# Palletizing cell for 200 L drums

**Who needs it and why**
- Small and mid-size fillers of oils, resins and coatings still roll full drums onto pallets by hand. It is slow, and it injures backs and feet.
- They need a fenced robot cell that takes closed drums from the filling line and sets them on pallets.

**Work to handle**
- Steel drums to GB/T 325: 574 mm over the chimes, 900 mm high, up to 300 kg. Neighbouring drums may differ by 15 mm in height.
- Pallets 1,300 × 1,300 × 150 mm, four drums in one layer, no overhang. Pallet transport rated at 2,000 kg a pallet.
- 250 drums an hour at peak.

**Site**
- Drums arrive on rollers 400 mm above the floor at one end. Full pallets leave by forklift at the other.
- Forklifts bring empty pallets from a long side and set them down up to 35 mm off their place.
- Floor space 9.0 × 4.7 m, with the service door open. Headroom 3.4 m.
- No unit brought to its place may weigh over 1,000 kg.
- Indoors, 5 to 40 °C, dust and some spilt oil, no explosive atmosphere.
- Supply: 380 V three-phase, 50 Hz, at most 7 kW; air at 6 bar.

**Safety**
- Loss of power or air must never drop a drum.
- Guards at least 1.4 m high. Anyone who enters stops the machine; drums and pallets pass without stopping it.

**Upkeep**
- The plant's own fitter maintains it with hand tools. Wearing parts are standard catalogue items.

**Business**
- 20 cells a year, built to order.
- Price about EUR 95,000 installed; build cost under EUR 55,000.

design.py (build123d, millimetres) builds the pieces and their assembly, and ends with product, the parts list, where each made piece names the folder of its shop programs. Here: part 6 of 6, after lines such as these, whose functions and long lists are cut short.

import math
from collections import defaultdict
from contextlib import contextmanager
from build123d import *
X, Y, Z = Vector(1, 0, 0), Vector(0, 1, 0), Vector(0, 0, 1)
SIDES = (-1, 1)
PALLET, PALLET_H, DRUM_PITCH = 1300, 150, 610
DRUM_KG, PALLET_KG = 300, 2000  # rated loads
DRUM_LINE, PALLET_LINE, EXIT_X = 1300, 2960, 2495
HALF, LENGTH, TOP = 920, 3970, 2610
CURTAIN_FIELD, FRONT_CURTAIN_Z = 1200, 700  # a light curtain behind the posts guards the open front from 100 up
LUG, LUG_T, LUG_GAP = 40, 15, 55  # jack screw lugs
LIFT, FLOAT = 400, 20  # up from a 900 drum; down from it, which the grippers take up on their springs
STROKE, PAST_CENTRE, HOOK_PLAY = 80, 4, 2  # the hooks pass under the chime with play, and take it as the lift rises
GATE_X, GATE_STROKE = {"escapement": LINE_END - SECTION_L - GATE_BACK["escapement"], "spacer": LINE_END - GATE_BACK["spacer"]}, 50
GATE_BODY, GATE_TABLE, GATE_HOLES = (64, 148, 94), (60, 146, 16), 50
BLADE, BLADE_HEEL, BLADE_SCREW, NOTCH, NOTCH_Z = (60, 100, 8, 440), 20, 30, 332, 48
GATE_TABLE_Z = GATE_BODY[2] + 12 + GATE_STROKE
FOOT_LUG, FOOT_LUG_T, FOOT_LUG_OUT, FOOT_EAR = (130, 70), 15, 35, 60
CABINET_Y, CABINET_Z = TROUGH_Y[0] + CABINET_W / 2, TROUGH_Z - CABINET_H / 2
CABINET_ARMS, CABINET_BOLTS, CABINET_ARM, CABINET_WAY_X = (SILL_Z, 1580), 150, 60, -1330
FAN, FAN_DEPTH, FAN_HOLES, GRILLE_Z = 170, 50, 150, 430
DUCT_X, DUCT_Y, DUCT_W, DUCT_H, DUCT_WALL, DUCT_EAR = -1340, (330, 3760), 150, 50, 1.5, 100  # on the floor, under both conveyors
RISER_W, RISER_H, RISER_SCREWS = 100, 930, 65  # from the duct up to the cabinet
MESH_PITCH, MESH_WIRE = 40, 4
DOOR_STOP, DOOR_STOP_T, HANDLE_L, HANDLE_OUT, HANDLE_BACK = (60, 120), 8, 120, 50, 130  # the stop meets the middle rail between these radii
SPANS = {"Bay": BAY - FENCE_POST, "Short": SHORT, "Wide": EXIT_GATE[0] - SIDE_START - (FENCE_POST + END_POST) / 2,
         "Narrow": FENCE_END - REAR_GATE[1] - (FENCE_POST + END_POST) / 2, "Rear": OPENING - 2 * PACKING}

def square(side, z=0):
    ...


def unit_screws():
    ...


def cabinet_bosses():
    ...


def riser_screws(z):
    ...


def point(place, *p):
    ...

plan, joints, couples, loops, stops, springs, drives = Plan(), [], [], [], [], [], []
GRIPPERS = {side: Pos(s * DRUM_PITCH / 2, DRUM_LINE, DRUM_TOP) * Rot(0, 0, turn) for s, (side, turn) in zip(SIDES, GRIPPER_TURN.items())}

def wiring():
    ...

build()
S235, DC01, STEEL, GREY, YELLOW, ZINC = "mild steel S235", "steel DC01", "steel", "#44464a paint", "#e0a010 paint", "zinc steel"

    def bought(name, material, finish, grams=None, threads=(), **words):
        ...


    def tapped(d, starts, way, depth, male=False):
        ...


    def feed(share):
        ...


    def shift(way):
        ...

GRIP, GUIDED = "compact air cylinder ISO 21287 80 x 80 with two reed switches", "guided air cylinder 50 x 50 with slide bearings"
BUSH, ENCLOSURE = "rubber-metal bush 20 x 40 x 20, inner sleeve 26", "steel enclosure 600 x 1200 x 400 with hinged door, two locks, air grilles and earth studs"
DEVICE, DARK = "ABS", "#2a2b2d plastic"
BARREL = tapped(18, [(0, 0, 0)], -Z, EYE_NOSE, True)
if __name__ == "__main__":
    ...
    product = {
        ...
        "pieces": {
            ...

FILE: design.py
            "Gate cylinder": bought(GUIDED, "aluminium 6063-T6", "aluminium", threads=tapped(10, [(0, s * GATE_HOLES, 0) for s in SIDES], Z, 18)),
            "Gate table": bought(GUIDED, STEEL, "chrome", threads=tapped(8, [(BLADE_SCREW - BLADE_HEEL, s * GATE_HOLES, GATE_TABLE_Z + GATE_TABLE[2]) for s in SIDES], -Z, 14)),
            "Limit switch": bought("inductive safety switch M18, 24 V, two channels", "brass C360", "chrome", 70, BARREL),
            "Photo-eye": bought("diffuse photoelectric sensor M18, 24 V", "brass C360", "chrome", 70, BARREL),
            "Muting sensor": bought("photoelectric sensor M18, 24 V, background suppression at 0.6 m", "brass C360", "chrome", 70, BARREL),
            "Truck sensor": bought("photoelectric sensor M18, 24 V, background suppression at 2 m", "brass C360", "chrome", 70, BARREL),
            "Field box": bought("fieldbus distribution box IP67, 8 x M12, 24 V", DEVICE, DARK, 260),
            "Safety box": bought("safety fieldbus distribution box IP67, 8 x M12 with two channels each, 24 V", DEVICE, "#e0b010 plastic", 260),
            "Valve island": bought("valve island, two bistable 5/2 solenoid valves 24 V 1 W, with exhaust throttles and pilot check valves", "aluminium 6063-T6", "aluminium", 800, tapped(6, unit_screws(), Z, 14)),
            "Air service unit": bought("air service unit G1/2, 10 bar, with lockable dump valve and pressure switch", "aluminium A380", "aluminium", 1900),
            "Dump valve": bought("safety exhaust valve G1/2, 24 V, two monitored channels, with soft start", "aluminium A380", "aluminium", 2000),
            "Braking resistor": bought("braking resistor 100 ohm 600 W with thermal switch", "aluminium 6063-T6", "aluminium", 2200, tapped(6, unit_screws(), Z, 14)),
            "Main switch": bought("lockable main switch 32 A 400 V in its box, with IEC 60309 inlet 3P+N+E", "PA6", "#b02820 plastic", 1400),
            "Cabinet fan": bought("filter fan 24 V 12 W, 170 x 170", "PA6", DARK, 600, tapped(6, square(FAN_HOLES), Z, 14)),
            "Cabinet": bought(ENCLOSURE, STEEL, GREY, threads=tapped(6, cabinet_bosses(), X, 14)),
            "Cabinet door": bought(ENCLOSURE, STEEL, GREY, 13000),
            "Floor duct": bought(f"steel floor trunking {DUCT_W} x {DUCT_H} with tread lid", "galvanised steel DX51D", GREY, threads=tapped(6, [Vector(CABINET_WAY_X - DUCT_X, CABINET_Y, DUCT_H) + Vector(p) for p in riser_screws(0)], -Z, 6)),
            "Riser duct": bought(f"steel trunking {RISER_W} x {RISER_W} with lid and flange", "galvanised steel DX51D", GREY),
            "Grommet": bought("cable grommet 120 with 16 membranes", "rubber EPDM", "black rubber"),
            "Small grommet": bought("cable grommet 60", "rubber EPDM", "black rubber"),
            "Inverter": bought("frequency inverter 2.2 kW 380 V with fan, encoder input, brake relay and safe torque off", DEVICE, DARK, 1800),
            "DIN rail": bought("DIN rail TH35-7.5", STEEL, ZINC),
            "Circuit breaker": bought("circuit breaker 20 A 400 V, 4 poles, with rail clip", DEVICE, "#d8d8d2 plastic", 500),
            "Control breaker": bought("circuit breaker 6 A 230 V, 2 poles, with rail clip", DEVICE, "#d8d8d2 plastic", 250),
            "Power supply": bought("power supply 24 V 10 A, with rail clip", DEVICE, "#b4b6b0 plastic", 900),
            "Brake contactor": bought("contactor 9 A with mirror contact, coil 24 V, with rail clip", DEVICE, "#d8d8d2 plastic", 350),
            "Line contactor": bought("contactor 25 A 400 V with mirror contact, coil 24 V, with rail clip", DEVICE, "#d8d8d2 plastic", 550),
            "Controller": bought("programmable controller 24 V with fieldbus, with rail clip", DEVICE, "#4d5a66 plastic", 600),
            "Safety relay": bought("programmable safety relay 24 V, twenty inputs, eight outputs, safety fieldbus, with muting, with rail clip", DEVICE, "#e0b010 plastic", 450),
            "Terminal block": bought("terminal block, 28 ways with earth terminals, with rail clip", "PA6", "#9a9a94 plastic", 450),
            "Touch panel": bought("touch panel 7 inch, 24 V, in its case", DEVICE, DARK, 1600),
            "Stop button": bought("emergency stop button in its box, two contacts, with reset button", DEVICE, "#c02018 plastic", 350),
            "Light curtain": bought(f"safety light curtain {CURTAIN_FIELD}, resolution 30, 24 V, with muting lamp, sender or receiver", "aluminium 6063-T6", YELLOW, 1600),
            "Door switch": bought("safety door switch 24 V, two channels, with holding magnet 50 N and padlock hasp", DEVICE, DARK, 350),
            **{name: bought("weld-on lift-off hinge 100", STEEL, YELLOW) for name in ("Hinge pin", "Hinge socket")},
            "Door handle": bought(f"weld-on bow handle {HANDLE_L}", STEEL, YELLOW),
            "Cable clamp": bought("twin cable clamp 12", "PP", "#b4b6b0 plastic"),
            **{f"Earth lug M{d}": bought(f"crimp ring terminal M{d}, earth lug", "copper", "copper") for d in (6, 8)},
            **{f"Lock washer M{d}": bought(f"serrated lock washer DIN 6798 A M{d}", STEEL, ZINC) for d in (6, 8)},
            "Energy chain end": bought("energy chain end bracket with strain relief", "PA6", DARK),
            "Fence post cap": bought("tube plug 60 x 60", "LDPE", "#e0a010 plastic"),
            "Fence end post cap": bought("tube plug 40 x 40", "LDPE", "#e0a010 plastic"),
            **{f"{kind} mesh": bought(f"welded wire mesh {MESH_PITCH} x {MESH_PITCH} x {MESH_WIRE}", S235, YELLOW) for kind in SPANS},
            "Drum": bought("steel drum 200 L", STEEL, "#12285c paint", prop=True),
            "Pallet": bought("plastic pallet 1300 x 1300", "HDPE", "#8c908a plastic", 32000, prop=True),
        },
        "bodies": plan.bodies,
        "joins": plan.joins,
        "joints": joints,
        "stops": stops,
        "loops": loops,
        "couples": couples,
        "springs": springs,
        "drives": drives,
        "tools": [{"on": f"Gripper disc-{n}", "at": point(place, 0, 0, 0), "payload_kg": DRUM_KG} for n, place in enumerate(GRIPPERS.values(), 1)],
        # 380 V three-phase, 50 Hz: inlet and main switch (5 x 4 mm2), 20 A breaker, and from it the control breaker and, through the line contactor and the terminal block, four inverters (4 x 2.5 mm2).
        #   Inverter 1: drum feed, 0.55 kW, 1.5 A; 4: pallet feed, 1.1 kW, 2.6 A; both through the floor duct. 3: travel, 1.1 kW, 2.6 A, along the tray and the rear
        #   cross beam. 2: lift, 2.2 kW, 4.9 A (7.4 A peak), through the energy chain. 2 and 3 run closed-loop on their encoders, and share their DC link and the braking resistor,
        #   whose thermal switch lies in the line contactor's coil circuit. Motor leads are 4 x 1.5 mm2, screened.
        #   Inverter 2's downward torque is capped at a quarter of rated, which the lift idlers rely on; a password locks the setting.
        # 220 V, 6 A, from the control breaker: the power supply and the spring-applied brakes, 0.3 A each: the lift's through contactors 1 and 2 in series, the travel's through 3.
        #   Their coils are fed by the safety relay through the inverter's own brake relay, which closes only once the motor holds the load, and opens at standstill and on any trip.
        #   Their mirror contacts go back to the safety relay, which refuses a reset if one has stuck.
        # 24 V, 10 A, from the power supply: controller, safety relay, cabinet fan, and over their leads the touch panel, two field boxes, four safety boxes, valves and light curtains (6 A in all).
        #   Controller: the inverters' set points and positions, the pressure switch, the gates' valves, and a bus to the safety relay.
        #   Bridge box: two lift switches and the grippers' valve island, which reads the cylinders' reed switches. Bed box, four on the pallet line.
        #   Safety relay; each device has two channels of its own. Direct: the front curtain, the stop buttons at the panel and inside the fence. Beam box: home, two slow-down and two end switches.
        #   Infeed box: curtain, four muting sensors, door switch, stop button. Rear box: curtain, two truck sensors, stop button. Exit box: curtain, two muting sensors, stop button.
        #   A stop opens every inverter's safe torque off, drops the brake contactors and the dump valve, and cuts the 24 V of all valve coils; the jaws stay past centre, and the
        #   pilot check valves keep the gates up. Above creep speed past a slow-down switch, or on an end switch, it stops likewise.
        #   It is reset only from outside the fence, at the box nearest to the guard that tripped.
        #   Muting lets only a curtain be passed, for a set time, and never a stop button or the door. The infeed and the exit are muted by their sensors in sequence while their conveyor
        #   runs; the rear opening by both truck sensors, with the pallet chains held.
        # Air, 6 bar: service unit, dump valve, the gates' valves, and on through the energy chain to the grippers' valves.
        # Earth: the inlet's conductor goes to the terminal block, and from it to the cabinet, its door, the braking resistor, the frame, both conveyors and, in their leads, the motors;
        #   a strap joins each rubber-mounted gearmotor to what it leans on.
        "cables": wiring(),
        "order": plan.order,
        "show": [
            {"move": {"lift": 0.75 * LIFT, **shift(-250), "escapement": -GATE_STROKE}, "seconds": 1.6},
            {"move": {"travel": PALLET_LINE - DRUM_PITCH / 2 - DRUM_LINE, **shift(0), **feed(0.6)}, "seconds": 2.4},
            {"move": {"lift": 0, **feed(1)}, "seconds": 1.5},
            {"move": {"lift": -FLOAT / 2, "left float": FLOAT / 2, "right float": FLOAT / 2}, "seconds": 0.3},
            {"move": {"left grip": STROKE, "right grip": STROKE}, "seconds": 0.8},
        ],
        "stands": False,
        "mounted": plan.mounted,
        "carries": [{"on": [f"Jaw-{3 * n + k}" for k in (1, 2, 3)], "newtons": round(DRUM_KG * 9.81)} for n in (0, 1)]
        + [{"on": [f"Wear strip-{k}" for k in (1, 2, 3)], "newtons": round(PALLET_KG * 9.81)}],
        "spec": {
            "grams": 3200000,
            "size": [7770, 4090, TOP],
            "volts": 380,
            "watts": 7000,
            "work": [{"drive": f"{side} grip", "by": "fluid", "out": f"{side} jaw 1", "travel": 18, "newtons": 56000, "rated": 2500} for side in GRIPPERS],  # N mm: 600 N at a hook slides a full drum to the centre
        },
    }
    for name, threads in {**dict.fromkeys(("Jack lug", "Tail lug"), tapped(12, [(0, 0, 0)], Z, LUG_T)), "Foot lug": tapped(16, [(0, 0, 0)], Z, FOOT_LUG_T)}.items():
        product["pieces"][name]["threads"] = threads
